**Slim digital wing servo**

**Who needs it, and why**
- Builders of large radio-controlled gliders and light unmanned aircraft, who fit it into their own wings.
- It lies flat in a thin wing and moves an aileron or flap through an arm and a pushrod.

**Performance at 8.4 V**
- Peak torque 1.18 N·m, for gusts of a fraction of a second.
- Continuous torque 0.2 N·m: a steady 1 kg pull at the outermost pushrod hole.
- 600°/s unloaded.
- ±60° of travel for 900 to 2100 µs pulses. A flap forced further must not harm the position sensing.
- Play at the arm: 1° at most.
- Supply 4.8 to 8.4 V, from a receiver with three pins at 2.54 mm pitch, 250 mm away.

**Fit**
- 10.3 mm between the wing skins; only the arm passes through them.
- The wing frame's opening is 30.5 mm long and 30 mm deep from the servo's top face.
- Three M2.5 frame screws: two 36 mm apart, 4 mm below the top face, and one midway between them, 33.2 mm below it.
- The frame's seats lie 1 mm off the servo's mid-plane. One version serves both wings, so either broad face may lie against the frame's side.
- Output axis: in the mid-plane, square to the top face, 8.4 mm from the midpoint of the side screws.
- Nothing beyond 23.5 mm either way from that midpoint, 40 mm below the top face or 7 mm above it, arm included. The swing of the arm is free.
- The frame is open for the lead at the output end, 12 to 28 mm below the top face.
- Customers' own arms have the standard 25-tooth, 4.93 mm servo spline.
- Pushrods hook on at several radii between 10 and 20 mm, with 1.5 mm pins.
- Mass with arm, without lead: 30 g at most.

**Environment**
- Rain, dust and wet grass: IP56.

**Volume and maker**
- 1,500 a year.
- The maker is a precision engineering firm with machining, gear cutting, grinding, sheet-metal work, moulding and electronics assembly, and suppliers for castings, sintered parts, heat treatment, coatings and standard components.

---

### What the pushrod does to a 10 mm body

The skins leave 10.3 mm, so the body is 10 mm thick. It is 30 mm long and 29.6 mm deep, to enter the frame. At the peak, the innermost pushrod hole, at 10.5 mm, sees 1.18 / 0.0105 = 112 N, or twice that with the arm at ±60°. The side screws react the torque with 1.18 / 0.036 = 33 N each. On a lug 2 mm thick and 8 mm wide, 3 mm from the case, that is about 18 MPa. The lugs are centred on the mid-plane, so that either side can face the frame.

### A motor as thick as the case

A Ø10 × 15 mm coreless motor gives 8.7 mN·m at stall, or about 8.2 behind the lead and the bridge. It leaves no wall at the broad faces. A Ø8.6 motor would leave 0.7 mm walls, but at equal length its torque falls roughly with its section, to 74%. Through the same gears that gives about 0.95 N·m, which is too little.

So the Ø10 motor stays, and its bore opens into a 3.5 mm wide window in each face. The windows remove the feather edge and leave 0.3 mm of metal at their sides.

### A narrow window for the ratio

Speed allows at most 26,500 / 100 = 265 : 1. Torque, with five meshes at about 91% each (62% in all), asks for at least 1.18 / (0.0082 × 0.62) = 232 : 1. The torque sum counts the train's losses, but the speed sum doesn't, and 263 : 1 would leave only 0.7% of speed for them. I take 252 : 1, which leaves 5%. The peak then needs 7.5 mN·m from the motor, or 2.5 A, where the controller caps the current. It folds back to 0.45 A after about half a second, to protect the winding.

### Reaching the output with wheels under 9 mm

The output's place is given. The sensor sits under it and the motor stands at the other end, 15.3 mm away, with the board's upper edge held between them. The gear pocket is 9.1 mm wide, which leaves 0.45 mm walls, so no wheel exceeds Ø8.9.

With one intermediate pin the centres would be 7.65 mm. A wheel of about 4.3 mm pitch radius then needs a pinion of 3.35 mm, for only 1.3 : 1 a step. Two pins give centres of 4.5, 4.95 and 5.85 mm, and the train goes back and forth between them: 23/7 × 27/7 × 24/9 × 24/9 × 28/10 = 252.

### Small teeth under large forces

All gears are module 0.3, our finest hob, with 25° teeth. Pinions of 7 to 10 teeth would be undercut without profile shift, so they have 0.6 or 0.7. At the output mesh, 1.18 N·m on a 4.31 mm pitch radius is 274 N, or 310 N along the line of action. Over a 3.1 mm face with a relative radius of 0.53 mm, the flank pressure is about 2,600 MPa. That calls for case-hardened 16MnCr5, and even so the peak is for moments only. At 0.2 N·m the pressure is about 1,070 MPa.

A hob can't cut a pinion right up against a larger wheel. Each compound gear is therefore two pieces: the pinion's own teeth, ground down at one end, are pressed into a broached hole in the wheel. The motor pinion stays in tempered 42CrMo4, because its thin ring has to yield a little when it is pressed onto the shaft.

The pins are hardened 100Cr6, Ø1.392 and Ø0.992. They are pressed 2.5 mm into the cover, and their tips slide into the middle case and locate it. The gears on each pin share 0.06 mm of end float, so the thrust faces in cover and deck are held to ±0.015 mm.

### Carrying the output

Wheel, shaft, spline and stop tab are one piece, so the arm's spline is the only joint that carries the full torque. The stem is Ø3.4 because a Ø8.05 wheel passes it with 0.12 mm to spare.

Plain bushes would take less room, but they would add friction and play next to the arm. Ball bearings of 5 × 9 × 2.5 and 3 × 7 × 2 mm fit. The gear puts about 213 N on the upper one, and a 112 N pushrod force on the overhang adds up to 191 N, or 382 N at ±60°, for a static rating near 170 N. At 0.2 N·m it carries 101 N at most.

### Stopping before the sensor does

A bought 220° potentiometer under the deck is pushed onto a flat on the stem, without play. A tab under the output gear meets two faces of the middle case at ±70°, outside the commanded ±60° and inside the sensor's ±110°. At the peak, 1.18 / 0.0037 = 320 N bears on about 1.5 mm², or 213 MPa, against about 275 MPa at yield for the case.

### A case in three sections

Gears and the lower output bearing enter the deck from above, motor and sensor from below. So the deck is a section of its own, between a cover and a cup. Four M1.4 × 20 screws go through the first two and grip 4.1 mm of thread in the cup.

A moulded plastic case would bend several times as much under the tooth forces, with walls this thin. A die casting would hardly fill 0.45 mm walls, would still need every seat bored, and 1,500 a year does not justify the die. Steel would nearly triple a case of about 11 g and break the mass limit. I mill all three sections from 6061-T6 and anodise them. In the cover and the middle case, the bearing seat and pin holes are cut in one clamping. The corners of the board's room and of the stop's track are rounded for the cutter. Five shallow grooves run round the middle section, the lower three broken at the windows.

### Arm, board and lead

The arm is milled from 6061-T6 too, with a broached socket and four Ø1.6 holes at 10.5 to 19.5 mm. Its screw head is sunk 0.9 mm, which keeps the top at 6.3 mm.

The board stands in the cup beside the motor, its tongue glued in a slot of the middle case. The sensor's pins and the motor's two leads are soldered straight to it. Polyimide film lines the cup's broad walls beside the board. The bought three-core lead leaves through a rubber grommet at the output end, 17 to 23 mm below the top.

### Keeping the rain out

An O-ring above the upper bearing is squeezed from 0.5 to 0.4 mm. Another, round the step of the motor's cap, closes the lower ends of the windows. Silicone sealant fills both seams and the window edges, and the grommet is squeezed in its notch.

### Building and opening it

The train is built in the upturned cover: seal, bearing, pins, output gear, then the compound gears from slowest to fastest, with grease. The middle case goes over them. Motor, motor seal, sensor, board, grommet and lead follow, then the cup and the screws. Then the windows are sealed, and the arm is fitted.

For service, the arm comes off, the screws come out and the sealant is cut. The gears can then be replaced, but the motor is bonded in and goes with its middle case.

### Check against the brief

- **Peak 1.18 N·m:** the motor could give about 1.3 N·m, but the 2.5 A cap leaves just 1.18 at the assumed 62%; to be tested. The last three meshes slightly exceed a flank limit of about 2,400 MPa, and both bearings can exceed their static ratings. This stays open: those meshes need faces about a fifth wider and the output stronger bearings, or the buyer must allow a lower peak.
- **Continuous 0.2 N·m, 1 kg at the outer hole:** teeth and bearings bear it, at 1,070 MPa for a lasting limit of about 1,500, and 101 N for 170. At 0.45 A the motor gives only about 0.21 N·m; this and motor temperature to be tested.
- **600°/s:** 26,500 / 252 = 105 rpm, or 630°/s before the train's drag. The speed holds as long as grease and seal take less than 5% of the motor's stall torque, or 0.4 mN·m at its shaft; to be tested.
- **Travel:** the stops hold the flap at ±70°, inside the sensor's ±110°; the ±60° pulse range is to be tested at calibration. A flap forced harder than the peak can dent the aluminium stop faces, which yield at about 1.5 N·m. The buyer must name the flap's largest moment; if it is higher, the faces must grow.
- **Play of 1°:** estimated at 0.9°, mostly from teeth and pins; to be tested.
- **Supply 4.8 to 8.4 V:** to be tested. At 4.8 V speed falls to about 57%.
- **Receiver connection:** met, 300 mm lead for 250 mm, with a three-way 2.54 mm plug.
- **Skins, opening and screws:** met, with a 30 × 10 × 29.6 mm body for 30.5 × 10.3 × 30, holes 36 mm apart, 4 and 33.2 mm down, and both faces usable.
- **Output axis and spline:** met, in the mid-plane, 8.4 mm off the midpoint, with 25 teeth on 4.93 mm.
- **Outer limits:** met, at 21 mm either way, 36 mm below and 6.3 mm above, for 23.5, 40 and 7.
- **Lead exit and pushrod holes:** met, 17 to 23 mm down for 12 to 28, and Ø1.6 for 1.5 mm pins, within 10 to 20 mm.
- **Mass of 30 g:** 24.5 g expected; to be weighed.
- **IP56:** to be tested. The sealant round the windows is the weak spot.
- **1,500 a year:** suits milling and hobbing, without casting dies; machine hours still to be worked out.

design.py (build123d, millimetres) builds the pieces and their assembly, and ends with product, the parts list, where each made piece names the folder of its shop programs. Its other words: bodies: what moves as one, the first standing still; joins: how the copies of a body hold; joints: a tree, each at 0 in the pose drawn; flexible: thin and springy; stops: copies that meet at the end of a range; couples: gears, screws, belts and cables; cables: drawn only; order: each copy with the way it comes from, and how far; show: about six seconds of the product at work; stands: false if it is held, hung or bolted down; mounted: what a wall, door or bench holds; in_place: wound, tied or threaded where it sits; yearly: how many are made in a year; spec: the ratings, loads, sizes and flows of such a product; drives: what moves each axis; tools: tool points with their payload; tolerances: datums, sizes and fits that matter, by piece. Part 1 of 2:

FILE: design.py
"""Slim digital wing servo, 30 x 10 x 29.6, in a three-part aluminium case.

The case's own frame: z along the output with 0 on the top face, x from the output end to the motor end, y through the thickness.
"""
from collections import namedtuple
from math import acos, cos, pi, radians, sin, sqrt, tan

from build123d import *


# Case
LENGTH, THICK, CORNER_R = 30, 10, 1
COVER_Z, SEAM_Z, BOTTOM_Z = -8, -17.2, -29.6
EDGE, RIM = 0.15, 0.25  # broken edges; the chamfer round the top face
LUG_T, LUG_SPAN, LUG_R = 2, 42, 1.5
LUG_PITCH, LUG_HOLE, LUG_HOLE_Z = 36, 3, -4
FOOT_W, FOOT_Z, FOOT_R, FOOT_HOLE, FOOT_HOLE_Z = 10, -36, 1.2, 2.8, -33.2
RECESS_X, RECESS_Y, RECESS_R, RECESS_DEEP = 12.2, 1.85, 1.8, 1.3
GROOVE_Z, GROOVE_PITCH, GROOVES, GROOVE_W, GROOVE_DEEP = -9.2, 1.5, 5, 0.6, 0.15
GROOVE_GAP, GROOVE_CUTTER = 5, 6  # grooves at the window's height run out on either side of it
WINDOW_W, WINDOW_TOP_Z, WINDOW_Z = 3.5, -11.4, -26.5
WINDOW_CUTTER = 2.5  # the windows run on past the motor's face, half a cutter deep
OUTPUT_X = -8.4

# Case screws, M1.4
SCREW_PITCH_X, SCREW_PITCH_Y = 27.4, 7.3
SCREW_HEAD_D, SCREW_HEAD_H = 2.4, 1
SCREW_D, SCREW_THREAD, SCREW_L, SCREW_CLEAR = 1.4, 0.3, 20, 1.5
SCREW_TAP_DEEP, SCREW_DRILL_DEEP = 4.8, 6

# Gear train, from the output back to the motor: five meshes, 252 to 1
MODULE = 0.3  # the fast meshes would have 0.15 to 0.25, but this is the finest hob
PRESSURE_ANGLE, DEDENDUM = 25, 1.25
Mesh = namedtuple("Mesh", "pinion wheel centres shift pinion_d wheel_d width backlash")
Teeth = namedtuple("Teeth", "count shift tip_d backlash")
MESHES = {  # the shift is the pinion's, the width the wheel's, and the backlash comes off each tooth
    5: Mesh(10, 28, 5.85, 0.7, 3.9, 8.9, 3.1, 0.008),
    4: Mesh(9, 24, 4.95, 0.6, 3.55, 7.45, 1.8, 0.008),
    3: Mesh(9, 24, 4.95, 0.6, 3.55, 7.45, 0.8, 0.01),
    2: Mesh(7, 27, 4.95, 0.6, 2.9, 8.05, 0.5, 0.01),
    1: Mesh(7, 23, 4.5, 0.6, 2.9, 7.15, 0.5, 0.01)}
WHEEL_GAP, FACE_GAP, END_FLOAT = 0.2, 0.1, 0.02  # with all floats taken up, 0.12 stays between two wheels
THRUST_H = FACE_GAP - END_FLOAT  # each pinion ends in a plain collar, and each pin has a boss in the deck
DEPTH_BAND = 0.015  # plus or minus, on the faces of cover, deck and output shaft that set the end floats
STUB_PRESS, STUB_LEAD_IN, SOCKET_SINK = 0.02, 0.1, 120
PIN_A_X = OUTPUT_X + MESHES[5].centres
PIN_B_X = PIN_A_X + MESHES[4].centres
MOTOR_X = PIN_B_X + MESHES[1].centres
GEAR_X = {5: OUTPUT_X, 4: PIN_A_X, 3: PIN_B_X, 2: PIN_A_X, 1: PIN_B_X, 0: MOTOR_X}  # gear 5 is the output, gear 0 the motor pinion
BORE_A, BORE_B, PIN_PLAY = 1.4, 1, 0.008  # the pins' guides in the deck, and their play there
BORE_OVER = 0.01  # the pinions are reamed this much larger: hardening moves their bores, and the wheels' press closes them
GEAR_BORE = {n: bore + BORE_OVER for n, bore in {4: BORE_A, 3: BORE_B, 2: BORE_A, 1: BORE_B}.items()}

# Output bearings MR95 and 618/3, the largest that the case takes, and the seal
Bearing = namedtuple("Bearing", "bore outside width ring shoulder")
UPPER, LOWER, BEARING_EDGE = Bearing(5, 9, 2.5, 6, 8), Bearing(3, 7, 2, 4.3, 6.2), 0.1
SHAFT_HOLE, ROOF, RING_RELIEF, SHAFT_FLOAT = 5.2, 0.3, 0.1, 0.05  # the shoulders touch the outer rings only
SEAT_PRESS, JOURNAL_PLAY = 0.01, 0.005  # the seats are N7; the journals are g5, so that the shaft slides in by hand
UPPER_SEAT, LOWER_SEAT = UPPER.outside - SEAT_PRESS, LOWER.outside - SEAT_PRESS
UPPER_JOURNAL, LOWER_JOURNAL = UPPER.bore - JOURNAL_PLAY, LOWER.bore - JOURNAL_PLAY
SEAL_CORD, SEAL_SEAT_D, SEAL_SEAT_H = 0.5, 5.8, 0.6
UPPER_TOP_Z = -(ROOF + SEAL_SEAT_H)
CEILING_Z = UPPER_TOP_Z - UPPER.width
GEAR_TOP_Z = CEILING_Z - FACE_GAP
WHEEL_Z = {n: GEAR_TOP_Z + WHEEL_GAP - sum(WHEEL_GAP + m.width for k, m in MESHES.items() if k >= n) for n in MESHES}  # undersides
PINION_TOP = {4: CEILING_Z - END_FLOAT, 3: WHEEL_Z[5] - END_FLOAT, 2: WHEEL_Z[4] - END_FLOAT, 1: WHEEL_Z[3] - END_FLOAT}
DECK_A_Z, DECK_B_Z = WHEEL_Z[2] - FACE_GAP, WHEEL_Z[1] - FACE_GAP
LOWER_Z = DECK_A_Z - LOWER.width

# The gear pins are pressed onto the floors of their seats in the cover; their tips slide into the deck, and dowel the two together
Pin = namedtuple("Pin", "x bore roof_z deck_z tip_z guide_z")
PIN_A, PIN_B = Pin(PIN_A_X, BORE_A, CEILING_Z, DECK_A_Z, -12.4, -12.9), Pin(PIN_B_X, BORE_B, WHEEL_Z[5], DECK_B_Z, -11.7, -12.2)
PIN_SEAT_DEEP, PIN_SEAT_UNDER = 2.5, 0.02  # the seats are reamed under the guides' size

# Inside of the case
LEAD_IN, THIN_LEAD_IN = 0.3, 0.15  # where a wall is thin, both pieces have half the lead-in
POCKET_R, POCKET_END_X, VAULT_X, VAULT_Z = 4.55, 8.4, 4.2, -0.8
BOSS_D, THRUST_WALL = 3, 0.35
LIP_H, LIP_PLAY = 0.8, 0.03
LIP_Z = COVER_Z + LIP_H
WELL_R, LOW_WELL_R, STEM_WELL_R = 4.15, 3.7, 3.6
ROOM_X0, ROOM_X1, ROOM_W, ROOM_R, FLOOR_Z = -12.6, 3.6, 8.6, 1.6, -28.6
TONGUE_X0, TONGUE_X1, TONGUE_H = -10.4, 1.6, 1
TAG_WELL_D = 8.5

# Output shaft: standard 25-tooth servo spline, 4.93 mm, with 60 degree grooves
SPLINE_TEETH, SPLINE_D, SPLINE_ROOT_D, SPLINE_H, SPLINE_VEE, SPLINE_SINK_D = 25, 4.93, 4.5, 3.3, 60, 3.1
RELIEF_D, RELIEF_W, RELIEF_Z = 4.4, 0.4, -0.25  # the broach runs out in a groove, mostly inside the cover
ARM_SCREW_D, ARM_SCREW_THREAD, ARM_SCREW_HEAD_D, ARM_SCREW_HEAD_H = 2.3, 0.4, 4.3, 1.7
ARM_SCREW_L, ARM_TAP_DEEP, ARM_DRILL_DEEP = 5, 4.5, 5.4
COLLAR_D, STEM_D, KEY_D, KEY_FLAT, KEY_Z = 5.9, 3.4, 2, 0.5, -15.5
TRAVEL, STOP_ANGLE = 60, 70
# A tab under the gear meets a flat face at each end of its track: 320 N on 1.5 mm2 at stall
TAB_W, TAB_R, TAB_FILLET, TRACK_CORNER = 2, 4.1, 1.6, 0.5
TAB_Z, SHOULDER_Z = DECK_A_Z + WHEEL_GAP, DECK_A_Z + SHAFT_FLOAT

# Arm, fitted upright at neutral
ARM_HUB_D, ARM_TIP_D, ARM_Z0, ARM_Z1, ARM_T = 8, 5, 0.4, 5.5, 2.3
ARM_HOLE, ARM_FIRST, ARM_PITCH, ARM_HOLES = 1.6, 10.5, 3, 4
ARM_REACH = ARM_FIRST + (ARM_HOLES - 1) * ARM_PITCH
ARM_SINK_D, ARM_SINK_Z = 6, 4.6
ARM_CLEAR, SPLINE_PLAY = 2.5, 0.01  # the shaft's nickel fills this play, to a push fit

# Coreless motor; an O-ring round the step of its cap shuts the windows' lower ends, and presses it against the deck
MOTOR_D, MOTOR_L, MOTOR_Z, MOTOR_RIM_H = 10, 15, -11.8, 0.3
MOTOR_STEP_D, MOTOR_STEP_H, MOTOR_SEAL_D, MOTOR_SEAL_CORD = 8.3, 0.85, 8.5, 0.7
MOTOR_CAN_L = MOTOR_L - MOTOR_RIM_H - MOTOR_STEP_H
MOTOR_SEAL_Z = (MOTOR_Z - MOTOR_L + MOTOR_STEP_H + WINDOW_Z) / 2
MOTOR_SHAFT_D, MOTOR_SHAFT_L, MOTOR_NOSE_D, MOTOR_NOSE_H = 1, 1.9, 3.5, 0.5
MOTOR_BORE, NOSE_HOLE, MOTOR_PINION_H, MOTOR_PINION_BORE = 10.03, 3.6, 1.3, 0.985  # the pinion is pressed flush with the shaft's end
MOTOR_REAR_HOLE = 0.8  # a pin backs the shaft through the cap while the pinion is pressed on
TAG_W, TAG_H, TAG_T, TAG_X, TAG_Y = 1.2, 1.2, 0.2, 2.5, 1.2

# Potentiometer: centred by its boss and clocked by its flats; its three pins lie on the board's pads
POT_D, POT_FLATS, POT_H, POT_Z, POT_PLAY, POT_POCKET_D = 8, 6.8, 3.2, -13, 0.1, 8.6
POT_BOSS_D, POT_BOSS_H, POT_BACK_T, POT_ROTOR_D = 4.5, 0.4, 0.4, 3.4
KEY_PRESS = 0.04  # the acetal rotor is this tight on the key and on its flat
POT_PIN_PITCH, POT_PIN_W, POT_PIN_L = 1.6, 0.6, 2.8

# Grommet and lead
GROMMET_W, GROMMET_H, GROMMET_FLANGE, GROMMET_FLANGE_T = 3.2, 5, 0.6, 0.8
GROMMET_OUT, GROMMET_FLARE = 5, 0.3
GROMMET_SQUEEZE = 0.15  # on each side of the neck, 13 and 19% of its walls: it seals the notch and grips the lead
LEAD_Z = SEAM_Z - GROMMET_H / 2
CORE_D, CORE_PITCH, CORE_WEB = 1.2, 1.25, 0.4
MOTOR_WIRE_D, MOTOR_WIRE_BOW = 0.7, 2.6

# Board: its tongue stands on the floor of a slot in the middle case, and the cup passes clear of it
BOARD_X0, BOARD_X1, BOARD_Z0, BOARD_Z1, BOARD_T, BOARD_CORNER = -11.5, 1, -28.3, -17.4, 0.8, 1.7
BOARD_TONGUE_W, BOARD_TONGUE_R = 4, 0.5
BOARD_SLOT_L, BOARD_SLOT_W, BOARD_SLOT_DEEP = 4.5, 1, 3
BOARD_SLOT_X = BOARD_X1 - BOARD_TONGUE_W / 2
BOARD_FRONT_Y = -CORE_D / 2
BOARD_Y, BOARD_BACK_Y = BOARD_FRONT_Y - BOARD_T / 2, BOARD_FRONT_Y - BOARD_T
LEAD_PAD_X, MOTOR_PAD_X, MOTOR_PAD_Z, POT_PAD_Z = -9.7, -0.4, -27.4, -18.5
FILM_L, FILM_H, FILM_T = 12, 10, 0.06

# Plug: JR servo plug, three ways at 2.54 mm
PLUG_L, PLUG_W, PLUG_T, PLUG_PITCH = 14, 8, 2.6, 2.54
PLUG_GRIP_L, PLUG_GRIP_T, PLUG_KEY = 5, 3, 0.7
CONTACT_W, CONTACT_L, PLUG_NOSE, PLUG_MOUTH = 1.7, 11, 1, 1
PLUG_AT, PLUG_ANGLE = (49, 41.5, 5), 200

# The lead lies in a hank: its way from the grommet, and the hank's outer lap
LEAD_WAY = [(21.5, 26.5), (24, 33), (27.5, 39), (32.5, 44), (39, 47.5)]
HANK_LAP = [(47, 49.5), (54.5, 48.5), (60.5, 49), (67, 51.5), (72.5, 51), (74.5, 47), (72, 42.5), (67, 39.5), (61, 39), (55, 39.5),
            (49.5, 37.5), (43, 34.5), (37, 32), (32.5, 33.5), (32, 38.5), (35.5, 43), (40.5, 46)]
HANK_Z = 6
TIE_AT, TIE_ANGLE, TIE_D, TIE_HALF_W, TIE_HALF_H = (55, 44), -2, 0.8, 5.3, 2.1
TWIST_L, TWIST_R, TWIST_TURNS = 5.5, 0.45, 1.25

MIN = (Align.CENTER, Align.CENTER, Align.MIN)
MAX = (Align.CENTER, Align.CENTER, Align.MAX)
SCREWS = [(i * SCREW_PITCH_X / 2, j * SCREW_PITCH_Y / 2) for i in (-1, 1) for j in (-1, 1)]
GROOVE_LEVELS = [GROOVE_Z - k * GROOVE_PITCH for k in range(GROOVES)]
GROOVE_RUN_OUT = sqrt(GROOVE_DEEP * (GROOVE_CUTTER - GROOVE_DEEP))


def level(z):
    return Plane.XY.offset(z)


def polar(r, angle):
    return r * cos(angle), r * sin(angle)


def edges_at(part, z):
    return part.edges().filter_by(lambda e: abs(e.bounding_box().min.Z - z) < 1e-4 and e.bounding_box().size.Z < 1e-4)


def involute(angle):
    return tan(angle) - angle


def pinion_teeth(n):
    mesh = MESHES[n]
    return Teeth(mesh.pinion, mesh.shift, mesh.pinion_d, mesh.backlash)


def wheel_teeth(n):
    """The wheel has the shift that closes mesh n at its centres."""
    mesh, alpha = MESHES[n], radians(PRESSURE_ANGLE)
    mean = (mesh.pinion + mesh.wheel) / 2
    working = acos(MODULE * mean * cos(alpha) / mesh.centres)
    return Teeth(mesh.wheel, mean * (involute(working) - involute(alpha)) / tan(alpha) - mesh.shift, mesh.wheel_d, mesh.backlash)


def root_d(teeth):
    return MODULE * (teeth.count + 2 * (teeth.shift - DEDENDUM))


def collar_d(teeth):
    """The plain end of a pinion, which the hob clears."""
    return root_d(teeth) - 0.3 * MODULE


def stub_d(teeth):
    """A pinion's teeth are ground down to this where they key it in its wheel."""
    return MODULE * (teeth.count + 2 * teeth.shift)


def half_tooth(teeth, r):
    """Half the angle that an involute tooth takes at radius r."""
    alpha, pitch_r = radians(PRESSURE_ANGLE), MODULE * teeth.count / 2
    roll = acos(min(pitch_r * cos(alpha) / r, 1))
    return (MODULE * (pi / 2 + 2 * teeth.shift * tan(alpha)) - teeth.backlash) / (2 * pitch_r) + involute(alpha) - involute(roll)


def gear_sketch(z, teeth):
    """Involute teeth with round roots, the first on +x."""
    tip, root = teeth.tip_d / 2, root_d(teeth) / 2
    foot = max(MODULE * teeth.count / 2 * cos(radians(PRESSURE_ANGLE)), root + 0.3 * MODULE)
    radii = (foot, (foot + tip) / 2, tip)
    halves = [half_tooth(teeth, r) for r in radii]
    pitch, heel_r = 2 * pi / teeth.count, (root + foot) / 2
    heel = halves[0] * foot / heel_r
    with BuildSketch(level(z), mode=Mode.PRIVATE) as gear:
        with BuildLine(mode=Mode.PRIVATE) as tooth:
            Line(polar(heel_r, -heel), polar(foot, -halves[0]))
            ThreePointArc([polar(r, -h) for r, h in zip(radii, halves)])
            ThreePointArc(polar(tip, -halves[2]), (tip, 0), polar(tip, halves[2]))
            ThreePointArc([polar(r, h) for r, h in zip(radii, halves)])
            Line(polar(foot, halves[0]), polar(heel_r, heel))
            ThreePointArc(polar(heel_r, heel), polar(root, pitch / 2), polar(heel_r, pitch - heel))
        add(Face(Wire([place * edge for place in PolarLocations(0, teeth.count).local_locations for edge in tooth.edges()])))
    return gear.sketch


def toothed(teeth, flank):
    """Corners of a toothed outline, the first tooth on +x; flank lists (radius, half angle) from root to tip."""
    side = [(r, -h) for r, h in flank] + [(flank[-1][0], 0)] + flank[::-1]
    return [polar(r, 2 * pi * k / teeth + h) for k in range(teeth) for r, h in side]


def stub_socket(teeth):
    """The broached hole of a wheel: tight on the stub's tips, without play on its flanks, clear of its roots."""
    inner, outer = root_d(teeth) / 2 + 0.35 * MODULE, (stub_d(teeth) - STUB_PRESS) / 2
    return toothed(teeth.count, [(r, half_tooth(teeth, r)) for r in (inner, (inner + outer) / 2, outer)])


def spline_outline(play=0.0):
    """Servo spline: vee grooves between flat lands, the first land on +x."""
    root, tip, half = SPLINE_ROOT_D / 2 + play, SPLINE_D / 2 + play, pi / SPLINE_TEETH
    land = half - (tip - root) * tan(radians(SPLINE_VEE / 2)) / tip
    return [polar(r, 2 * half * k + a) for k in range(SPLINE_TEETH) for r, a in ((tip, -land), (tip, land), (root, half))]


def pocket_sketch(z, radius, x0=OUTPUT_X):
    """The gear pocket's outline, and that of the lip and the well which follow it."""
    with BuildSketch(level(z), mode=Mode.PRIVATE) as pocket:
        with Locations(((x0 + POCKET_END_X) / 2, 0)):
            SlotCenterToCenter(POCKET_END_X - x0, 2 * radius)
    return pocket.sketch


def sweep_corners():
    """The wedge that the stop tab sweeps: its flanks are the two stop faces."""
    angle = radians(STOP_ANGLE)
    apex, (x, y) = OUTPUT_X + TAB_W / 2 / sin(angle), polar(THICK, angle)
    return [(apex, 0), (apex - x, y), (apex - THICK, 0), (apex - x, -y)]


def drilled(d, depth):
    """A blind hole from z = 0 down, with the drill's point."""
    with BuildPart(mode=Mode.PRIVATE) as hole:
        with BuildSketch(Plane.XZ):
            Polygon((0, 0), (0, -depth - 0.18 * d), (d / 2, -depth), (d / 2, 0), align=None)
        revolve()
    return hole.part


def lug_edges(lug, is_root):
    """The edges of a lug's two faces and of its hole, but not those where it meets the case."""
    return lug.edges().filter_by(lambda e: abs(abs(e.center().Y) - LUG_T / 2) < 1e-4 and not is_root(e.center()))


def make_top_cover():
    with BuildPart() as cover:
        with BuildSketch():
            RectangleRounded(LENGTH, THICK, CORNER_R)
        extrude(amount=COVER_Z)
        # screw recesses, and the chamfer round what is left of the top face
        with BuildSketch():
            with GridLocations(2 * RECESS_X + THICK, 2 * RECESS_Y + THICK, 2, 2):
                RectangleRounded(THICK, THICK, RECESS_R)
        extrude(amount=-RECESS_DEEP, mode=Mode.SUBTRACT)
        chamfer(edges_at(cover, 0).filter_by(lambda e: abs(e.center().X) < LENGTH / 2 - 1e-3), RIM)
        # side lugs
        with BuildPart() as lugs:
            with BuildSketch(Plane.XZ):
                with Locations((0, COVER_Z / 2)):
                    RectangleRounded(LUG_SPAN, -COVER_Z, LUG_R)
                    Rectangle(LENGTH, -COVER_Z, mode=Mode.SUBTRACT)
                with Locations((-LUG_PITCH / 2, LUG_HOLE_Z), (LUG_PITCH / 2, LUG_HOLE_Z)):
                    Circle(LUG_HOLE / 2, mode=Mode.SUBTRACT)
            extrude(amount=LUG_T / 2, both=True)
            chamfer(lug_edges(lugs, lambda p: abs(p.X) < LENGTH / 2 + 1e-3), EDGE)
        # gear pocket, deeper over the motor, with the boss of pin B
        extrude(pocket_sketch(COVER_Z, POCKET_R), amount=CEILING_Z - COVER_Z, mode=Mode.SUBTRACT)
        extrude(pocket_sketch(COVER_Z, POCKET_R + THIN_LEAD_IN), amount=THIN_LEAD_IN, taper=45, mode=Mode.SUBTRACT)
        with BuildSketch(level(CEILING_Z)):
            with Locations((POCKET_END_X, 0)):
                Circle(POCKET_END_X - VAULT_X)
        extrude(amount=VAULT_Z - CEILING_Z, mode=Mode.SUBTRACT)
        with Locations((PIN_B_X, 0, CEILING_Z)):
            Cylinder(BOSS_D / 2, CEILING_Z - WHEEL_Z[5], align=MAX)
        # bearing seat, which the pocket's end leads into, relief, seal recess and shaft hole
        with BuildSketch(Plane.XZ.shift_origin((OUTPUT_X, 0, 0))):
            seat, relief_z = UPPER_SEAT / 2, UPPER_TOP_Z + RING_RELIEF
            Polygon((0, 0), (0, CEILING_Z), (POCKET_R, CEILING_Z), (seat, CEILING_Z + POCKET_R - seat), (seat, UPPER_TOP_Z),
                    (UPPER.shoulder / 2, UPPER_TOP_Z), (UPPER.shoulder / 2, relief_z), (SEAL_SEAT_D / 2, relief_z),
                    (SEAL_SEAT_D / 2, -ROOF), (SHAFT_HOLE / 2, -ROOF), (SHAFT_HOLE / 2, 0), align=None)
        revolve(axis=Axis((OUTPUT_X, 0, 0), (0, 0, 1)), mode=Mode.SUBTRACT)
        # the pins' seats
        for pin in (PIN_A, PIN_B):
            with Locations(Location((pin.x, 0, pin.roof_z), (180, 0, 0))):
                seat = (pin.bore - PIN_SEAT_UNDER) / 2
                CounterSinkHole(seat, seat + LEAD_IN, PIN_SEAT_DEEP, 90)
        with Locations(*SCREWS):
            Hole(SCREW_CLEAR / 2)
    return cover.part


def groove_sketch(z, broken):
    """What the slitting saw takes at one groove's level."""
    with BuildSketch(level(z - GROOVE_W / 2), mode=Mode.PRIVATE) as groove:
        Rectangle(LENGTH + 1, THICK + 1)
        RectangleRounded(LENGTH - 2 * GROOVE_DEEP, THICK - 2 * GROOVE_DEEP, CORNER_R - GROOVE_DEEP, mode=Mode.SUBTRACT)
        if broken:
            with Locations((MOTOR_X, 0)):
                Rectangle(GROOVE_GAP + 2 * GROOVE_RUN_OUT, THICK + 2, mode=Mode.SUBTRACT)
                with GridLocations(GROOVE_GAP + 2 * GROOVE_RUN_OUT, THICK + GROOVE_CUTTER - 2 * GROOVE_DEEP, 2, 2):
                    Circle(GROOVE_CUTTER / 2)
    return groove.sketch


def motor_bore(z0, z1, mouth):
    """The motor's bore between two heights, open to both faces, with its lead-in at the seam; mouth is the way that it opens."""
    with BuildPart(mode=Mode.PRIVATE) as bore:
        with BuildSketch(level(z0)):
            with Locations((MOTOR_X, 0)):
                Circle(MOTOR_BORE / 2)
                Rectangle(WINDOW_W, THICK + 1)
        extrude(amount=z1 - z0)
        with Locations(Plane((MOTOR_X, 0, SEAM_Z), z_dir=(0, 0, -mouth))):
            Cone(MOTOR_BORE / 2 + THIN_LEAD_IN, MOTOR_BORE / 2 + THIN_LEAD_IN - 1, 1, align=MIN)
    return bore.part


def make_middle_case():
    with BuildPart() as case:
        with BuildSketch(level(SEAM_Z)):
            RectangleRounded(LENGTH, THICK, CORNER_R)
        extrude(amount=COVER_Z - SEAM_Z)
        for z in GROOVE_LEVELS:
            extrude(groove_sketch(z, z < WINDOW_TOP_Z), amount=GROOVE_W, mode=Mode.SUBTRACT)
        # lip for the cover, which ends in the two stop faces
        with BuildSketch(level(COVER_Z)):
            add(pocket_sketch(0, POCKET_R - LIP_PLAY))
            Polygon(*sweep_corners(), align=None, mode=Mode.SUBTRACT)
        extrude(amount=LIP_H)
        chamfer(edges_at(case, LIP_Z), THIN_LEAD_IN)
        # the stop tab's track
        with BuildSketch(level(DECK_A_Z)) as track:
            with Locations((OUTPUT_X, 0)):
                Circle(POCKET_R)
            Polygon(*sweep_corners(), align=None, mode=Mode.INTERSECT)
            fillet(track.vertices().filter_by(lambda v: abs(v.Y) > STEM_WELL_R), TRACK_CORNER)
        extrude(amount=COVER_Z - DECK_A_Z, mode=Mode.SUBTRACT)
        # gear well on two levels, with a thrust boss and a guide hole for each pin
        extrude(pocket_sketch(DECK_A_Z, WELL_R, PIN_A_X), amount=LIP_Z - DECK_A_Z, mode=Mode.SUBTRACT)
        with Locations((PIN_B_X, 0, DECK_B_Z)):
            Cylinder(LOW_WELL_R, DECK_A_Z - DECK_B_Z, align=MIN, mode=Mode.SUBTRACT)
        for pin in (PIN_A, PIN_B):
            with Locations((pin.x, 0, pin.deck_z + THRUST_H)):
                Cylinder(pin.bore / 2 + THRUST_WALL, THRUST_H, align=MAX)
                CounterSinkHole(pin.bore / 2, pin.bore / 2 + THIN_LEAD_IN, pin.deck_z + THRUST_H - pin.guide_z, 90)
        # well of the stem, which leads into the lower bearing's seat, relief, and the potentiometer's pilot
        with BuildSketch(Plane.XZ.shift_origin((OUTPUT_X, 0, 0))):
            seat, relief_z, pilot = LOWER_SEAT / 2, LOWER_Z - RING_RELIEF, (POT_BOSS_D + POT_PLAY) / 2
            Polygon((0, LIP_Z), (0, POT_Z), (pilot + THIN_LEAD_IN, POT_Z), (pilot, POT_Z + THIN_LEAD_IN), (pilot, relief_z),
                    (LOWER.shoulder / 2, relief_z), (LOWER.shoulder / 2, LOWER_Z), (seat, LOWER_Z), (seat, DECK_A_Z - STEM_WELL_R + seat),
                    (STEM_WELL_R, DECK_A_Z), (STEM_WELL_R, LIP_Z), align=None)
        revolve(axis=Axis((OUTPUT_X, 0, 0), (0, 0, 1)), mode=Mode.SUBTRACT)
        # tongues for the cup, between which the potentiometer enters its pocket
        with BuildSketch(level(SEAM_Z)):
            with Locations(((TONGUE_X0 + TONGUE_X1) / 2, 0)):
                Rectangle(TONGUE_X1 - TONGUE_X0, ROOM_W - 2 * LIP_PLAY)
                Rectangle(TONGUE_X1 - TONGUE_X0, POT_FLATS + POT_PLAY, mode=Mode.SUBTRACT)
        extrude(amount=-TONGUE_H)
        chamfer(edges_at(case, SEAM_Z - TONGUE_H), LEAD_IN)
        with BuildSketch(level(SEAM_Z)):
            with Locations((OUTPUT_X, 0)):
                Circle(POT_POCKET_D / 2)
                Rectangle(THICK, POT_FLATS + POT_PLAY, mode=Mode.INTERSECT)
        extrude(amount=POT_Z - SEAM_Z, mode=Mode.SUBTRACT)
        # slot for the board's tongue
        for wider, deep, taper in ((0, BOARD_SLOT_DEEP, 0), (2 * LEAD_IN, LEAD_IN, 45)):
            with BuildSketch(level(SEAM_Z)):
                with Locations((BOARD_SLOT_X, BOARD_Y)):
                    SlotOverall(BOARD_SLOT_L + wider, BOARD_SLOT_W + wider)
            extrude(amount=deep, taper=taper, mode=Mode.SUBTRACT)
        # motor bore, the windows' upper ends and the pilot for the motor's nose
        add(motor_bore(SEAM_Z, MOTOR_Z, -1), mode=Mode.SUBTRACT)
        with BuildSketch(level(MOTOR_Z)):
            with Locations((MOTOR_X, -THICK / 2), (MOTOR_X, THICK / 2)):
                SlotOverall(WINDOW_W, WINDOW_CUTTER)
        extrude(amount=WINDOW_TOP_Z - MOTOR_Z, mode=Mode.SUBTRACT)
        with Locations((MOTOR_X, 0)):
            Hole(NOSE_HOLE / 2)
        with Locations(*SCREWS):
            Hole(SCREW_CLEAR / 2)
    return case.part


def make_bottom_cup():
    with BuildPart() as cup:
        with BuildSketch(level(BOTTOM_Z)):
            RectangleRounded(LENGTH, THICK, CORNER_R)
        extrude(amount=SEAM_Z - BOTTOM_Z)
        chamfer(edges_at(cup, BOTTOM_Z), EDGE)
        # third lug
        with BuildPart() as lug:
            with BuildSketch(Plane.XZ) as outline:
                with Locations((0, BOTTOM_Z)):
                    Rectangle(FOOT_W, BOTTOM_Z - FOOT_Z, align=(Align.CENTER, Align.MAX))
                fillet(outline.vertices().group_by(Axis.Y)[0], FOOT_R)
                with Locations((0, FOOT_HOLE_Z)):
                    Circle(FOOT_HOLE / 2, mode=Mode.SUBTRACT)
            extrude(amount=LUG_T / 2, both=True)
            chamfer(lug_edges(lug, lambda p: p.Z > BOTTOM_Z - 1e-3), EDGE)
        # room for the board and for the motor's tags
        with BuildSketch(level(FLOOR_Z)):
            with Locations(((ROOM_X0 + ROOM_X1) / 2, 0)):
                RectangleRounded(ROOM_X1 - ROOM_X0, ROOM_W, ROOM_R)
            with Locations((MOTOR_X, 0)):
                Circle(TAG_WELL_D / 2)
        extrude(amount=SEAM_Z - FLOOR_Z, mode=Mode.SUBTRACT)
        with BuildSketch(level(SEAM_Z)):
            with Locations(((ROOM_X0 + ROOM_X1) / 2, 0)):
                RectangleRounded(ROOM_X1 - ROOM_X0 + 2 * LEAD_IN, ROOM_W + 2 * LEAD_IN, ROOM_R + LEAD_IN)
        extrude(amount=-LEAD_IN, taper=45, mode=Mode.SUBTRACT)
        add(motor_bore(WINDOW_Z, SEAM_Z, 1), mode=Mode.SUBTRACT)
        # grommet notch, with a lead-in for the rubber
        with BuildSketch(Plane.YZ.offset(-LENGTH / 2)):
            side = [(GROMMET_W / 2, SEAM_Z - GROMMET_H), (GROMMET_W / 2, SEAM_Z - LEAD_IN), (GROMMET_W / 2 + LEAD_IN, SEAM_Z)]
            Polygon(*side, *[(-y, z) for y, z in side[::-1]], align=None)
        extrude(amount=THICK / 2, mode=Mode.SUBTRACT)
        # tapped holes
        with Locations(*[(x, y, SEAM_Z) for x, y in SCREWS]):
            Hole(SCREW_D / 2, SCREW_TAP_DEEP)
            add(drilled(SCREW_D - SCREW_THREAD, SCREW_DRILL_DEEP), mode=Mode.SUBTRACT)
    return cup.part


def shaft_profile():
    """Radius and height of the output shaft's corners, from the top of the spline down; wheel and stop tab are left out."""
    tip, relief, upper, lower = SPLINE_D / 2, RELIEF_D / 2, UPPER_JOURNAL / 2, LOWER_JOURNAL / 2
    spline = [(tip - RIM, SPLINE_H), (tip, SPLINE_H - RIM), (tip, RELIEF_Z + RELIEF_W)]
    groove = [(relief, RELIEF_Z + RELIEF_W), (relief, RELIEF_Z), (upper - THIN_LEAD_IN, RELIEF_Z)]
    journal = [(upper, RELIEF_Z - THIN_LEAD_IN), (upper, CEILING_Z), (COLLAR_D / 2, CEILING_Z), (COLLAR_D / 2, GEAR_TOP_Z)]
    stem = [(STEM_D / 2, GEAR_TOP_Z), (STEM_D / 2, SHOULDER_Z), (lower, SHOULDER_Z), (lower, LOWER_Z + LEAD_IN), (lower - LEAD_IN, LOWER_Z),
            (KEY_D / 2, LOWER_Z), (KEY_D / 2, KEY_Z + LEAD_IN), (KEY_D / 2 - LEAD_IN, KEY_Z)]
    return spline, groove, journal, stem


def make_output_gear():
    teeth = wheel_teeth(5)
    with BuildPart() as gear:
        with BuildSketch(Plane.XZ):
            Polygon((0, SPLINE_H), *[corner for stretch in shaft_profile() for corner in stretch], (0, KEY_Z), align=None)
        revolve()
        extrude(gear_sketch(WHEEL_Z[5], teeth), amount=MESHES[5].width)
        with BuildSketch():
            Circle(SPLINE_D)
            Polygon(*spline_outline(), align=None, mode=Mode.SUBTRACT)
        extrude(amount=SPLINE_H, mode=Mode.SUBTRACT)
        # arm screw's hole
        with Locations((0, 0, SPLINE_H)):
            CounterSinkHole(ARM_SCREW_D / 2, SPLINE_SINK_D / 2, ARM_TAP_DEEP, 90)
            add(drilled(ARM_SCREW_D - ARM_SCREW_THREAD, ARM_DRILL_DEEP), mode=Mode.SUBTRACT)
        # stop tab, whose tip the hob runs through, and the flat for the potentiometer
        with BuildSketch(level(TAB_Z)) as tab:
            Rectangle(TAB_W, THICK, align=(Align.CENTER, Align.MIN))
            Circle(TAB_R, mode=Mode.INTERSECT)
            Circle(STEM_D / 2)
            fillet(tab.vertices().filter_by(lambda v: 0.1 < v.Y < STEM_D / 2), TAB_FILLET)
            add(gear_sketch(0, teeth), mode=Mode.INTERSECT)
        extrude(amount=WHEEL_Z[5] - TAB_Z)
        with Locations((0, KEY_D - KEY_FLAT, KEY_Z)):
            Box(KEY_D, KEY_D, POT_Z + POT_BOSS_H - KEY_Z, align=MIN, mode=Mode.SUBTRACT)
    return gear.part


def wheel(n):
    """The wheel of gear n, its underside on z = 0; the socket is countersunk where the pinion enters"""
    stub, width = pinion_teeth(n + 1), MESHES[n].width
    with BuildPart() as part:
        extrude(gear_sketch(0, wheel_teeth(n)), amount=width)
        with BuildSketch():
            Polygon(*stub_socket(stub), align=None)
        extrude(amount=width, mode=Mode.SUBTRACT)
        with Locations((0, 0, width)):
            CounterSinkHole(root_d(stub) / 2, (stub_d(stub) + STUB_LEAD_IN) / 2, width, SOCKET_SINK)
    return part.part


def pinion(n):
    """The pinion of gear n, the end of its stub on z = 0"""
    teeth, height, shoulder = pinion_teeth(n + 1), PINION_TOP[n] - WHEEL_Z[n], MESHES[n].width
    with BuildPart() as part:
        extrude(gear_sketch(0, teeth), amount=height - THRUST_H)
        with Locations((0, 0, height)):
            Cylinder(collar_d(teeth) / 2, THRUST_H, align=MAX)
        with BuildSketch(Plane.XZ):
            r = stub_d(teeth) / 2
            Polygon((r - STUB_LEAD_IN, 0), (2 * r, 0), (2 * r, shoulder), (r, shoulder), (r, STUB_LEAD_IN), align=None)
        revolve(mode=Mode.SUBTRACT)
        Hole(GEAR_BORE[n] / 2)
    return part.part


def make_wheel_1():
    return wheel(1)


def make_wheel_2():
    return wheel(2)


def make_wheel_3():
    return wheel(3)


def make_wheel_4():
    return wheel(4)


def make_pinion_1():
    return pinion(1)


def make_pinion_2():
    return pinion(2)


def make_pinion_3():
    return pinion(3)


def make_pinion_4():
    return pinion(4)


def make_motor_pinion():
    with BuildPart() as part:
        extrude(gear_sketch(0, pinion_teeth(1)), amount=MOTOR_PINION_H)
        Hole(MOTOR_PINION_BORE / 2)
    return part.part


def pin_size(pin):
    """Its diameter and its length."""
    return pin.bore - PIN_PLAY, pin.roof_z + PIN_SEAT_DEEP - pin.tip_z


def gear_pin(pin):
    d, length = pin_size(pin)
    with BuildPart() as part:
        Cylinder(d / 2, length, align=MIN)
        chamfer(part.edges().filter_by(GeomType.CIRCLE), THIN_LEAD_IN)
    return part.part


def make_gear_pin_a():
    return gear_pin(PIN_A)


def make_gear_pin_b():
    return gear_pin(PIN_B)


def make_arm():
    with BuildPart() as arm:
        with BuildSketch(level(ARM_Z1 - ARM_T)):
            hub, tip = ARM_HUB_D / 2, ARM_TIP_D / 2
            flank = acos((hub - tip) / ARM_REACH)
            (x0, y0), (x1, y1) = polar(hub, flank), polar(tip, flank)
            with BuildLine():
                ThreePointArc((x0, y0), (-hub, 0), (x0, -y0))
                Line((x0, -y0), (ARM_REACH + x1, -y1))
                ThreePointArc((ARM_REACH + x1, -y1), (ARM_REACH + tip, 0), (ARM_REACH + x1, y1))
                Line((ARM_REACH + x1, y1), (x0, y0))
            make_face()
        extrude(amount=ARM_T)
        with Locations((0, 0, ARM_Z0)):
            Cylinder(ARM_HUB_D / 2, ARM_Z1 - ARM_T - ARM_Z0, align=MIN)
        chamfer(edges_at(arm, ARM_Z1) + edges_at(arm, ARM_Z0), RIM)
        with Locations((0, 0, ARM_Z1)):
            CounterBoreHole(ARM_CLEAR / 2, ARM_SINK_D / 2, ARM_Z1 - ARM_SINK_Z)
        chamfer(edges_at(arm, ARM_Z1).filter_by(lambda e: e.is_closed), EDGE)
        with Locations(level(ARM_Z1), Location((0, 0, ARM_Z1 - ARM_T), (180, 0, 0))):
            with Locations(*[(ARM_FIRST + k * ARM_PITCH, 0) for k in range(ARM_HOLES)]):
                CounterSinkHole(ARM_HOLE / 2, ARM_HOLE / 2 + EDGE, ARM_T, 90)
        # socket for the 25-tooth servo spline
        with BuildSketch(level(ARM_Z0)):
            Polygon(*spline_outline(SPLINE_PLAY), align=None)
        extrude(amount=SPLINE_H - ARM_Z0, mode=Mode.SUBTRACT)
        with Locations((0, 0, ARM_Z0)):
            Cone(SPLINE_D / 2 + THIN_LEAD_IN, SPLINE_D / 2 + THIN_LEAD_IN - 1, 1, align=MIN, mode=Mode.SUBTRACT)
    return arm.part


def lead_sketch(z):
    """The way of the three cores through the grommet."""
    with BuildSketch(level(z), mode=Mode.PRIVATE) as way:
        with GridLocations(CORE_PITCH, 0, 3, 1):
            Circle(CORE_D / 2)
        Rectangle(2 * CORE_PITCH, CORE_WEB)
    return way.sketch


def make_grommet():
    """The lead runs along z, outward; z = 0 is the case's outer face."""
    wall = LENGTH / 2 + ROOM_X0
    with BuildPart() as grommet:
        with BuildSketch():
            RectangleRounded(GROMMET_H + 2 * GROMMET_FLANGE, GROMMET_W + 2 * GROMMET_FLANGE, 0.5)
        extrude(amount=GROMMET_FLANGE_T)
        with BuildSketch(level(GROMMET_FLANGE_T)):
            RectangleRounded(GROMMET_H + 2 * GROMMET_FLARE, GROMMET_W + 2 * GROMMET_FLARE + 0.2, 0.4)
        with BuildSketch(level(GROMMET_OUT)):
            RectangleRounded(GROMMET_H, GROMMET_W, 0.4)
        loft(ruled=True)
        # neck and inner flange
        Box(GROMMET_H + 2 * GROMMET_SQUEEZE, GROMMET_W + 2 * GROMMET_SQUEEZE, wall, align=MAX)
        with Locations((-GROMMET_FLANGE / 2, 0, -wall)):
            Box(GROMMET_H + GROMMET_FLANGE, GROMMET_W + 2 * GROMMET_FLANGE, GROMMET_FLANGE_T, align=MAX)
        extrude(lead_sketch(0), amount=2 * GROMMET_OUT, both=True, mode=Mode.SUBTRACT)
    return grommet.part


def make_board():
    """Its x and y are the case's x and z; z = 0 is the face that the lead is soldered to"""
    with BuildPart() as board:
        with BuildSketch() as outline:
            x, z = BOARD_X1 - BOARD_TONGUE_W, SEAM_Z + BOARD_SLOT_DEEP
            Polygon((BOARD_X0 + BOARD_CORNER, BOARD_Z0), (BOARD_X1, BOARD_Z0), (BOARD_X1, z), (x, z), (x, BOARD_Z1),
                    (BOARD_X0, BOARD_Z1), (BOARD_X0, BOARD_Z0 + BOARD_CORNER), align=None)
            fillet(outline.vertices().group_by(Axis.Y)[-2].sort_by(Axis.X)[-1], BOARD_TONGUE_R)
            chamfer(outline.vertices().group_by(Axis.Y)[-1], LEAD_IN)
        extrude(amount=BOARD_T)
    return board.part


def make_insulating_film():
    with BuildPart() as film:
        Box(FILM_L, FILM_T, FILM_H, align=MIN)
    return film.part


def pan_screw(d, length, head_d, head_h):
    with BuildPart() as screw:
        Cylinder(head_d / 2, head_h, align=MIN)
        fillet(edges_at(screw, head_h), 0.5 * head_h)
        Cylinder(d / 2, length, align=MAX)
        chamfer(edges_at(screw, -length), 0.12 * d)
        for plane in (Plane.XZ, Plane.YZ):
            with BuildSketch(plane):
                Polygon((-0.3 * head_d, head_h), (-0.1 * head_d, 0.2 * head_h), (0.1 * head_d, 0.2 * head_h), (0.3 * head_d, head_h), align=None)
            extrude(amount=0.08 * head_d, both=True, mode=Mode.SUBTRACT)
    return screw.part


def make_case_screw():
    return pan_screw(SCREW_D, SCREW_L, SCREW_HEAD_D, SCREW_HEAD_H)


def make_arm_screw():
    return pan_screw(ARM_SCREW_D, ARM_SCREW_L, ARM_SCREW_HEAD_D, ARM_SCREW_HEAD_H)


def inner_ring(size):
    with BuildPart() as ring:
        Cylinder(size.ring / 2, size.width, align=MIN)
        Hole(size.bore / 2)
        chamfer(ring.edges().filter_by(GeomType.CIRCLE).group_by(SortBy.RADIUS)[0], BEARING_EDGE)
    return ring.part


def outer_ring(size):
    with BuildPart() as ring:
        Cylinder(size.outside / 2, size.width, align=MIN)
        chamfer(ring.edges().filter_by(GeomType.CIRCLE), BEARING_EDGE)
        Hole((size.outside + size.bore - size.ring) / 2)
        with Locations((0, 0, size.width / 2)):
            Cylinder(size.outside / 2, 0.7 * size.width)
        Hole(size.ring / 2 + 0.03)
    return ring.part


def make_upper_inner_ring():
    return inner_ring(UPPER)


def make_upper_outer_ring():
    return outer_ring(UPPER)


def make_lower_inner_ring():
    return inner_ring(LOWER)


def make_lower_outer_ring():
    return outer_ring(LOWER)


def make_output_seal():
    with BuildPart() as seal:
        Torus((UPPER.bore + SEAL_CORD) / 2, SEAL_CORD / 2)
    return seal.part


def make_motor_seal():
    with BuildPart() as seal:
        Torus((MOTOR_SEAL_D + MOTOR_SEAL_CORD) / 2, MOTOR_SEAL_CORD / 2)
    return seal.part

def make_motor_can():
    with BuildPart() as can:
        Cylinder(MOTOR_D / 2, MOTOR_CAN_L, align=MAX)
        fillet(edges_at(can, 0), 0.4)
        Cylinder(MOTOR_NOSE_D / 2, MOTOR_NOSE_H, align=MIN)
        chamfer(edges_at(can, MOTOR_NOSE_H), THIN_LEAD_IN)
        Hole(MOTOR_SHAFT_D / 2 + 0.03)
    return can.part


def make_motor_cap():
    """The brush holder, with its two solder tags."""
    with BuildPart() as cap:
        with Locations((0, 0, -MOTOR_CAN_L)):
            Cylinder(MOTOR_D / 2, MOTOR_RIM_H, align=MAX)
        chamfer(edges_at(cap, -MOTOR_CAN_L - MOTOR_RIM_H), THIN_LEAD_IN)
        with Locations((0, 0, -MOTOR_L)):
            Cylinder(MOTOR_STEP_D / 2, MOTOR_STEP_H, align=MIN)
        chamfer(edges_at(cap, -MOTOR_L), THIN_LEAD_IN)
        with Locations((TAG_X, -TAG_Y, -MOTOR_L), (TAG_X, TAG_Y, -MOTOR_L)):
            Box(TAG_W, TAG_T, TAG_H, align=MAX)
        Hole(MOTOR_REAR_HOLE / 2, MOTOR_L)
    return cap.part


def make_motor_rotor():
    with BuildPart() as rotor:
        with Locations((0, 0, MOTOR_SHAFT_L)):
            Cylinder(MOTOR_SHAFT_D / 2, MOTOR_SHAFT_L + MOTOR_CAN_L - SHAFT_FLOAT, align=MAX)
        chamfer(edges_at(rotor, MOTOR_SHAFT_L), 0.1)
    return rotor.part


def make_potentiometer():
    with BuildPart() as body:
        with BuildSketch():
            Circle(POT_D / 2)
            Rectangle(POT_D, POT_FLATS, mode=Mode.INTERSECT)
        extrude(amount=-POT_H)
        chamfer(edges_at(body, 0), LEAD_IN)
        Cylinder(POT_BOSS_D / 2, POT_BOSS_H, align=MIN)
        chamfer(edges_at(body, POT_BOSS_H), THIN_LEAD_IN)
        Hole(POT_ROTOR_D / 2 + 0.05, POT_H - POT_BACK_T)
        with Locations((0, BOARD_BACK_Y - TAG_T / 2, -POT_H)):
            with GridLocations(POT_PIN_PITCH, 0, 3, 1):
                Box(POT_PIN_W, TAG_T, POT_PIN_L, align=MAX)
    return body.part


def make_potentiometer_rotor():
    with BuildPart() as rotor:
        with BuildSketch():
            Circle(POT_ROTOR_D / 2)
            with BuildSketch(mode=Mode.SUBTRACT):
                Circle((KEY_D - KEY_PRESS) / 2)
                with Locations((0, KEY_D - KEY_FLAT - KEY_PRESS / 2)):
                    Rectangle(2 * KEY_D, KEY_D, mode=Mode.SUBTRACT)
        extrude(amount=POT_BACK_T + 2 * SHAFT_FLOAT - POT_H)
    return rotor.part


def make_plug():
    """It stands on its edge; the lead enters at x = 0."""
    with BuildPart() as plug:
        with BuildSketch(Plane.YZ) as section:
            Rectangle(PLUG_T, PLUG_W)
            chamfer(section.vertices().group_by(Axis.X)[-1], PLUG_KEY / 2)
        extrude(amount=PLUG_L)
        Box(PLUG_GRIP_L, PLUG_GRIP_T, PLUG_W, align=(Align.MIN, Align.CENTER, Align.CENTER))
        with Locations(*[(0, 0, k * PLUG_PITCH) for k in (-1, 0, 1)]):
            Box(2 * (PLUG_L - PLUG_NOSE), CONTACT_W, CONTACT_W, mode=Mode.SUBTRACT)
            Box(2 * PLUG_L, PLUG_MOUTH, PLUG_MOUTH, mode=Mode.SUBTRACT)
            with Locations((PLUG_L - PLUG_GRIP_L, PLUG_T / 2, 0)):  # latch windows
                Box(2, PLUG_T / 2, CONTACT_W - 0.4, mode=Mode.SUBTRACT)
    return plug.part


def make_plug_contact():
    with BuildPart() as contact:
        with BuildSketch(Plane.YZ.offset(PLUG_L - PLUG_NOSE - CONTACT_L)):
            Rectangle(CONTACT_W, CONTACT_W)
            Rectangle(CORE_PITCH, CORE_PITCH, mode=Mode.SUBTRACT)
        extrude(amount=CONTACT_L)
    return contact.part


def make_twist_tie():
    """It goes round the hank, which runs along x; its ends are twisted together, and stand off in two tails."""
    w, h = TIE_HALF_W, TIE_HALF_H
    twist, count = Plane((0, -w - 1, h - 1), x_dir=(0, 0, 1), z_dir=(-2, -1, 0)), round(8 * TWIST_TURNS)
    upper, lower = ([twist.from_local_coords((*polar(TWIST_R, start + k * pi / 4), TWIST_L * k / count)) for k in range(count + 1)] for start in (0, pi))
    back_tail = [(2.5, 4.5, h + 2.5), (0, -2, h + 2), (-4.5, -w + 0.5, h + 1.2), (-6.5, -w - 1.5, h + 1), (-6.3, -w - 3, h)]
    loop = [(0.5, -w + 0.5, h), (0, -2, h), (-0.2, 2, h), (-0.4, w - 1, h), (0, w, 0), (0.4, w - 1, -h), (0.7, 0, -h), (1.2, -w + 1, -h), (1.2, -w, -0.5)]
    side_tail = [(-7, -w - 4.8, h - 1), (-10, -w - 4.5, h + 1)]
    with BuildPart() as tie:
        with BuildLine():
            path = Spline(*back_tail, *upper[::-1], *loop, *lower, *side_tail)
        with BuildSketch(Plane(path @ 0, z_dir=path % 0)):
            Circle(TIE_D / 2)
        sweep()
    return tie.part


CASE = Plane(origin=(0, 0, THICK / 2), x_dir=(0, -1, 0), z_dir=(-1, 0, 0)).location
AXIS = [-1, 0, 0]
PLUG = Location(PLUG_AT, (0, 0, PLUG_ANGLE))


def at(x, y, z, turn=0):
    return CASE * Location((x, y, z), (0, 0, turn))


def point(x, y, z):
    return list(at(x, y, z).position)


def gear_turns():
    """How each gear stands with the arm upright, so that all teeth are in mesh."""
    turns = {5: 90}
    for n, mesh in MESHES.items():
        toward = 0 if GEAR_X[n - 1] > GEAR_X[n] else 180
        turns[n - 1] = toward + 180 - (0.5 - (toward - turns[n]) * mesh.wheel / 360 % 1) * 360 / mesh.pinion
    return turns


TURN = gear_turns()


def cable(d, finish, points, first, last):
    ways = [first, *(Vector(b) - Vector(a) for a, b in zip(points, points[2:])), last]
    return {"d": d, "finish": finish, "through": [["case", list(p), list(Vector(w).normalized())] for p, w in zip(points, ways)]}


def hank():
    """Two laps and a half, each one core's width inside the last."""
    ring = [LEAD_WAY[-1], *HANK_LAP, HANK_LAP[0]]
    inward = [Vector(b[1] - a[1], a[0] - b[0]).normalized() for a, b in zip(ring, ring[2:])]
    laps = [Vector(p) + n * lap * CORE_PITCH for lap in range(3) for p, n in zip(HANK_LAP, inward)]
    return [(p.X, p.Y) for p in laps[: 2 * len(HANK_LAP) + 9]]


def lead_core(k, finish):
    """Core k (1 brown, 0 red, -1 yellow) from its pad to its contact: side by side in the grommet, one above the other in the hank."""
    inside = [point(x, 0, LEAD_Z - k * CORE_PITCH) for x in (LEAD_PAD_X, -LENGTH / 2, -LENGTH / 2 - GROMMET_OUT)]
    twist = [(min(i + 1, 3) * pi / 6, (i + 1) / len(LEAD_WAY)) for i in range(len(LEAD_WAY))]
    outside = [(x + k * CORE_PITCH * cos(a), y, THICK / 2 + f * (HANK_Z - THICK / 2) + k * CORE_PITCH * sin(a)) for (x, y), (a, f) in zip(LEAD_WAY, twist)]
    coiled = [(x, y, HANK_Z + k * CORE_PITCH) for x, y in hank()]
    plugged = [list((PLUG * Location((x, 0, k * PLUG_PITCH))).position) for x in (0, PLUG_GRIP_L)]
    return cable(CORE_D, finish, [*inside, *outside, *coiled, *plugged], (0, 1, 0), Vector(plugged[1]) - Vector(plugged[0]))


def motor_wire(side, finish):
    """It comes fitted on its tag, and bows round the tag well to the board's near face."""
    tag_y, pad_y = side * (TAG_Y + (TAG_T + MOTOR_WIRE_D) / 2), BOARD_Y + side * (BOARD_T + MOTOR_WIRE_D) / 2
    way = [(MOTOR_X + TAG_X, tag_y), (MOTOR_X - 1, side * MOTOR_WIRE_BOW), (BOARD_X1 + 1, pad_y), (MOTOR_PAD_X, pad_y)]
    return cable(MOTOR_WIRE_D, finish, [point(x, y, MOTOR_PAD_Z) for x, y in way], (0, 1, 0), (0, 1, 0))


if __name__ == "__main__":
    case_screw, film, contact = make_case_screw(), make_insulating_film(), make_plug_contact()
    assembly = Compound(children=[
        CASE * make_middle_case(),  # Middle case-1
        CASE * make_top_cover(),  # Top cover-1
        CASE * make_bottom_cup(),  # Bottom cup-1
        *[at(x, y, -RECESS_DEEP, 30) * case_screw for x, y in SCREWS],  # Case screw
        at(MOTOR_X, 0, MOTOR_Z) * make_motor_can(),  # Motor can-1
        at(MOTOR_X, 0, MOTOR_Z) * make_motor_cap(),  # Motor cap-1
        at(MOTOR_X, 0, MOTOR_Z) * make_motor_rotor(),  # Motor rotor-1
        at(MOTOR_X, 0, MOTOR_SEAL_Z) * make_motor_seal(),  # Motor seal-1
        at(MOTOR_X, 0, MOTOR_Z + MOTOR_SHAFT_L - MOTOR_PINION_H, TURN[0]) * make_motor_pinion(),  # Motor pinion-1
        at(PIN_A_X, 0, PIN_A.tip_z) * make_gear_pin_a(),  # Gear pin A-1
        at(PIN_B_X, 0, PIN_B.tip_z) * make_gear_pin_b(),  # Gear pin B-1
        at(GEAR_X[1], 0, WHEEL_Z[1], TURN[1]) * make_wheel_1(),  # Wheel 1-1
        at(GEAR_X[1], 0, WHEEL_Z[1], TURN[1]) * make_pinion_1(),  # Pinion 1-1
        at(GEAR_X[2], 0, WHEEL_Z[2], TURN[2]) * make_wheel_2(),  # Wheel 2-1
        at(GEAR_X[2], 0, WHEEL_Z[2], TURN[2]) * make_pinion_2(),  # Pinion 2-1
        at(GEAR_X[3], 0, WHEEL_Z[3], TURN[3]) * make_wheel_3(),  # Wheel 3-1
        at(GEAR_X[3], 0, WHEEL_Z[3], TURN[3]) * make_pinion_3(),  # Pinion 3-1
        at(GEAR_X[4], 0, WHEEL_Z[4], TURN[4]) * make_wheel_4(),  # Wheel 4-1
        at(GEAR_X[4], 0, WHEEL_Z[4], TURN[4]) * make_pinion_4(),  # Pinion 4-1
        at(OUTPUT_X, 0, 0, TURN[5]) * make_output_gear(),  # Output gear-1
        at(OUTPUT_X, 0, CEILING_Z) * make_upper_inner_ring(),  # Upper bearing inner ring-1
        at(OUTPUT_X, 0, CEILING_Z) * make_upper_outer_ring(),  # Upper bearing outer ring-1
        at(OUTPUT_X, 0, LOWER_Z) * make_lower_inner_ring(),  # Lower bearing inner ring-1
        at(OUTPUT_X, 0, LOWER_Z) * make_lower_outer_ring(),  # Lower bearing outer ring-1
        at(OUTPUT_X, 0, -ROOF - SEAL_SEAT_H / 2) * make_output_seal(),  # Output seal-1
        at(OUTPUT_X, 0, POT_Z) * make_potentiometer(),  # Potentiometer-1
        at(OUTPUT_X, 0, POT_Z, TURN[5]) * make_potentiometer_rotor(),  # Potentiometer rotor-1
        CASE * Plane.XZ.offset(-BOARD_FRONT_Y).location * make_board(),  # Board-1
        *[at((ROOM_X0 + ROOM_X1) / 2, side * (ROOM_W - FILM_T) / 2, FLOOR_Z + RIM) * film for side in (-1, 1)],  # Insulating film
        CASE * Plane(origin=(-LENGTH / 2, 0, LEAD_Z), x_dir=(0, 0, 1), z_dir=(-1, 0, 0)).location * make_grommet(),  # Grommet-1
        PLUG * make_plug(),  # Plug-1
        *[PLUG * Location((0, 0, k * PLUG_PITCH)) * contact for k in (-1, 0, 1)],  # Plug contact
        Location((*TIE_AT, HANK_Z), (0, 0, TIE_ANGLE)) * make_twist_tie(),  # Twist tie-1
        at(OUTPUT_X, 0, 0, TURN[5]) * make_arm(),  # Arm-1
        at(OUTPUT_X, 0, ARM_SINK_Z, TURN[5]) * make_arm_screw(),  # Arm screw-1
    ])

ALUMINIUM, GEAR_STEEL, PIN_STEEL = "aluminium 6061-T6", "case-hardening steel 16MnCr5", "bearing steel 100Cr6"
TOUGH_STEEL = "alloy steel 42CrMo4"  # quenched and tempered as sold, about 30 HRC
BLACK, RED = "#18181a anodised aluminium", "#cf1f24 anodised aluminium"
MOTOR = "coreless motor 10 x 15, shaft 1, 8.4 V, 26500 rpm, stall 8.7 mNm at 2.9 A, with leads"
POT = "servo potentiometer 8 mm, 5k linear, 220 degrees, push-on D bore 2, board pins"
UPPER_NAME, LOWER_NAME = "ball bearing MR95, 5 x 9 x 2.5, greased", "ball bearing 618/3, 3 x 7 x 2, greased"
LEAD = "servo lead 3 x 26 AWG, 300 long, with JR plug, 3 A"
UP, DOWN = AXIS, [1, 0, 0]
GEARS = {5: "output", 4: "gear 4", 3: "gear 3", 2: "gear 2", 1: "gear 1", 0: "rotor"}
WHEELS = {5: "Output gear-1", **{n: f"Wheel {n}-1" for n in GEAR_BORE}}
PINIONS = {0: "Motor pinion-1", **{n: f"Pinion {n}-1" for n in GEAR_BORE}}


def thread(male, d, pitch, start, end):
    return {"male": male, "d": d, "pitch": pitch, "from": start, "to": end}


def thrust_faces(datums, *faces):
    """Faces that set an end float, each given by a point on it, and held to the first datum."""
    return {"datums": datums, "features": [{"at": face, "place": DEPTH_BAND} for face in faces]}


product = {
    "name": "Slim digital wing servo",
    "yearly": 1500,
    "pieces": {
        "Top cover": {"folder": "top_cover", "material": ALUMINIUM, "finish": BLACK},
        "Middle case": {"folder": "middle_case", "material": ALUMINIUM, "finish": RED},
        "Bottom cup": {"folder": "bottom_cup", "material": ALUMINIUM, "finish": BLACK},
        "Arm": {"folder": "arm", "material": ALUMINIUM, "finish": RED},
        "Output gear": {"folder": "output_gear", "material": GEAR_STEEL, "finish": "nickel"},
        **{f"Wheel {n}": {"folder": f"wheel_{n}", "material": GEAR_STEEL, "finish": "steel"} for n in GEAR_BORE},
        **{f"Pinion {n}": {"folder": f"pinion_{n}", "material": GEAR_STEEL, "finish": "steel"} for n in GEAR_BORE},
        "Motor pinion": {"folder": "motor_pinion", "material": TOUGH_STEEL, "finish": "steel"},
        "Gear pin A": {"folder": "gear_pin_a", "material": PIN_STEEL, "finish": "steel"},
        "Gear pin B": {"folder": "gear_pin_b", "material": PIN_STEEL, "finish": "steel"},
        "Grommet": {"folder": "grommet", "material": "rubber NBR", "finish": "black rubber"},
        "Board": {"folder": "board", "material": "FR4", "finish": "green"},
        "Case screw": {"bought": "pan head screw M1.4 x 20, cross recess, nickel plated, with locking patch", "material": "steel", "finish": "nickel",
                       "threads": [thread(True, SCREW_D, SCREW_THREAD, [0, 0, 0], [0, 0, -SCREW_L])]},
        "Arm screw": {"bought": "pan head screw M2.3 x 5, cross recess, black, with locking patch", "material": "steel", "finish": "blackened steel",
                      "threads": [thread(True, ARM_SCREW_D, ARM_SCREW_THREAD, [0, 0, 0], [0, 0, -ARM_SCREW_L])]},
        "Motor can": {"bought": MOTOR, "material": "steel, nickel plated", "finish": "nickel", "grams": 5.1},
        "Motor cap": {"bought": MOTOR, "material": "PBT with brass tags", "finish": "black plastic", "grams": 0.3},
        "Motor rotor": {"bought": MOTOR, "material": "stainless steel", "finish": "steel", "grams": 0.1},
        "Upper bearing inner ring": {"bought": UPPER_NAME, "material": "bearing steel", "finish": "steel", "grams": 0.15},
        "Upper bearing outer ring": {"bought": UPPER_NAME, "material": "bearing steel", "finish": "steel", "grams": 0.35},
        "Lower bearing inner ring": {"bought": LOWER_NAME, "material": "bearing steel", "finish": "steel", "grams": 0.1},
        "Lower bearing outer ring": {"bought": LOWER_NAME, "material": "bearing steel", "finish": "steel", "grams": 0.22},
        "Output seal": {"bought": "ORING 5x0.5", "material": "rubber NBR", "finish": "black rubber"},
        "Motor seal": {"bought": "ORING 8.5x0.7", "material": "rubber NBR", "finish": "black rubber"},
        "Potentiometer": {"bought": POT, "material": "PBT with tinned brass pins", "finish": "#1f6b45 plastic", "grams": 0.25},
        "Potentiometer rotor": {"bought": POT, "material": "acetal", "finish": "white plastic", "grams": 0.03},
        "Insulating film": {"bought": "polyimide tape 10 x 0.06, self-adhesive", "material": "polyimide", "finish": "#c8861e plastic", "grams": 0.01},
        "Plug": {"bought": LEAD, "material": "PA6", "finish": "black plastic", "grams": 0.2},
        "Plug contact": {"bought": LEAD, "material": "phosphor bronze, gold plated", "finish": "gold", "grams": 0.06},
        "Twist tie": {"bought": "twist tie, black, 70 long", "material": "soft wire in PVC", "finish": "black plastic", "grams": 0.15, "flexible": True},
    },
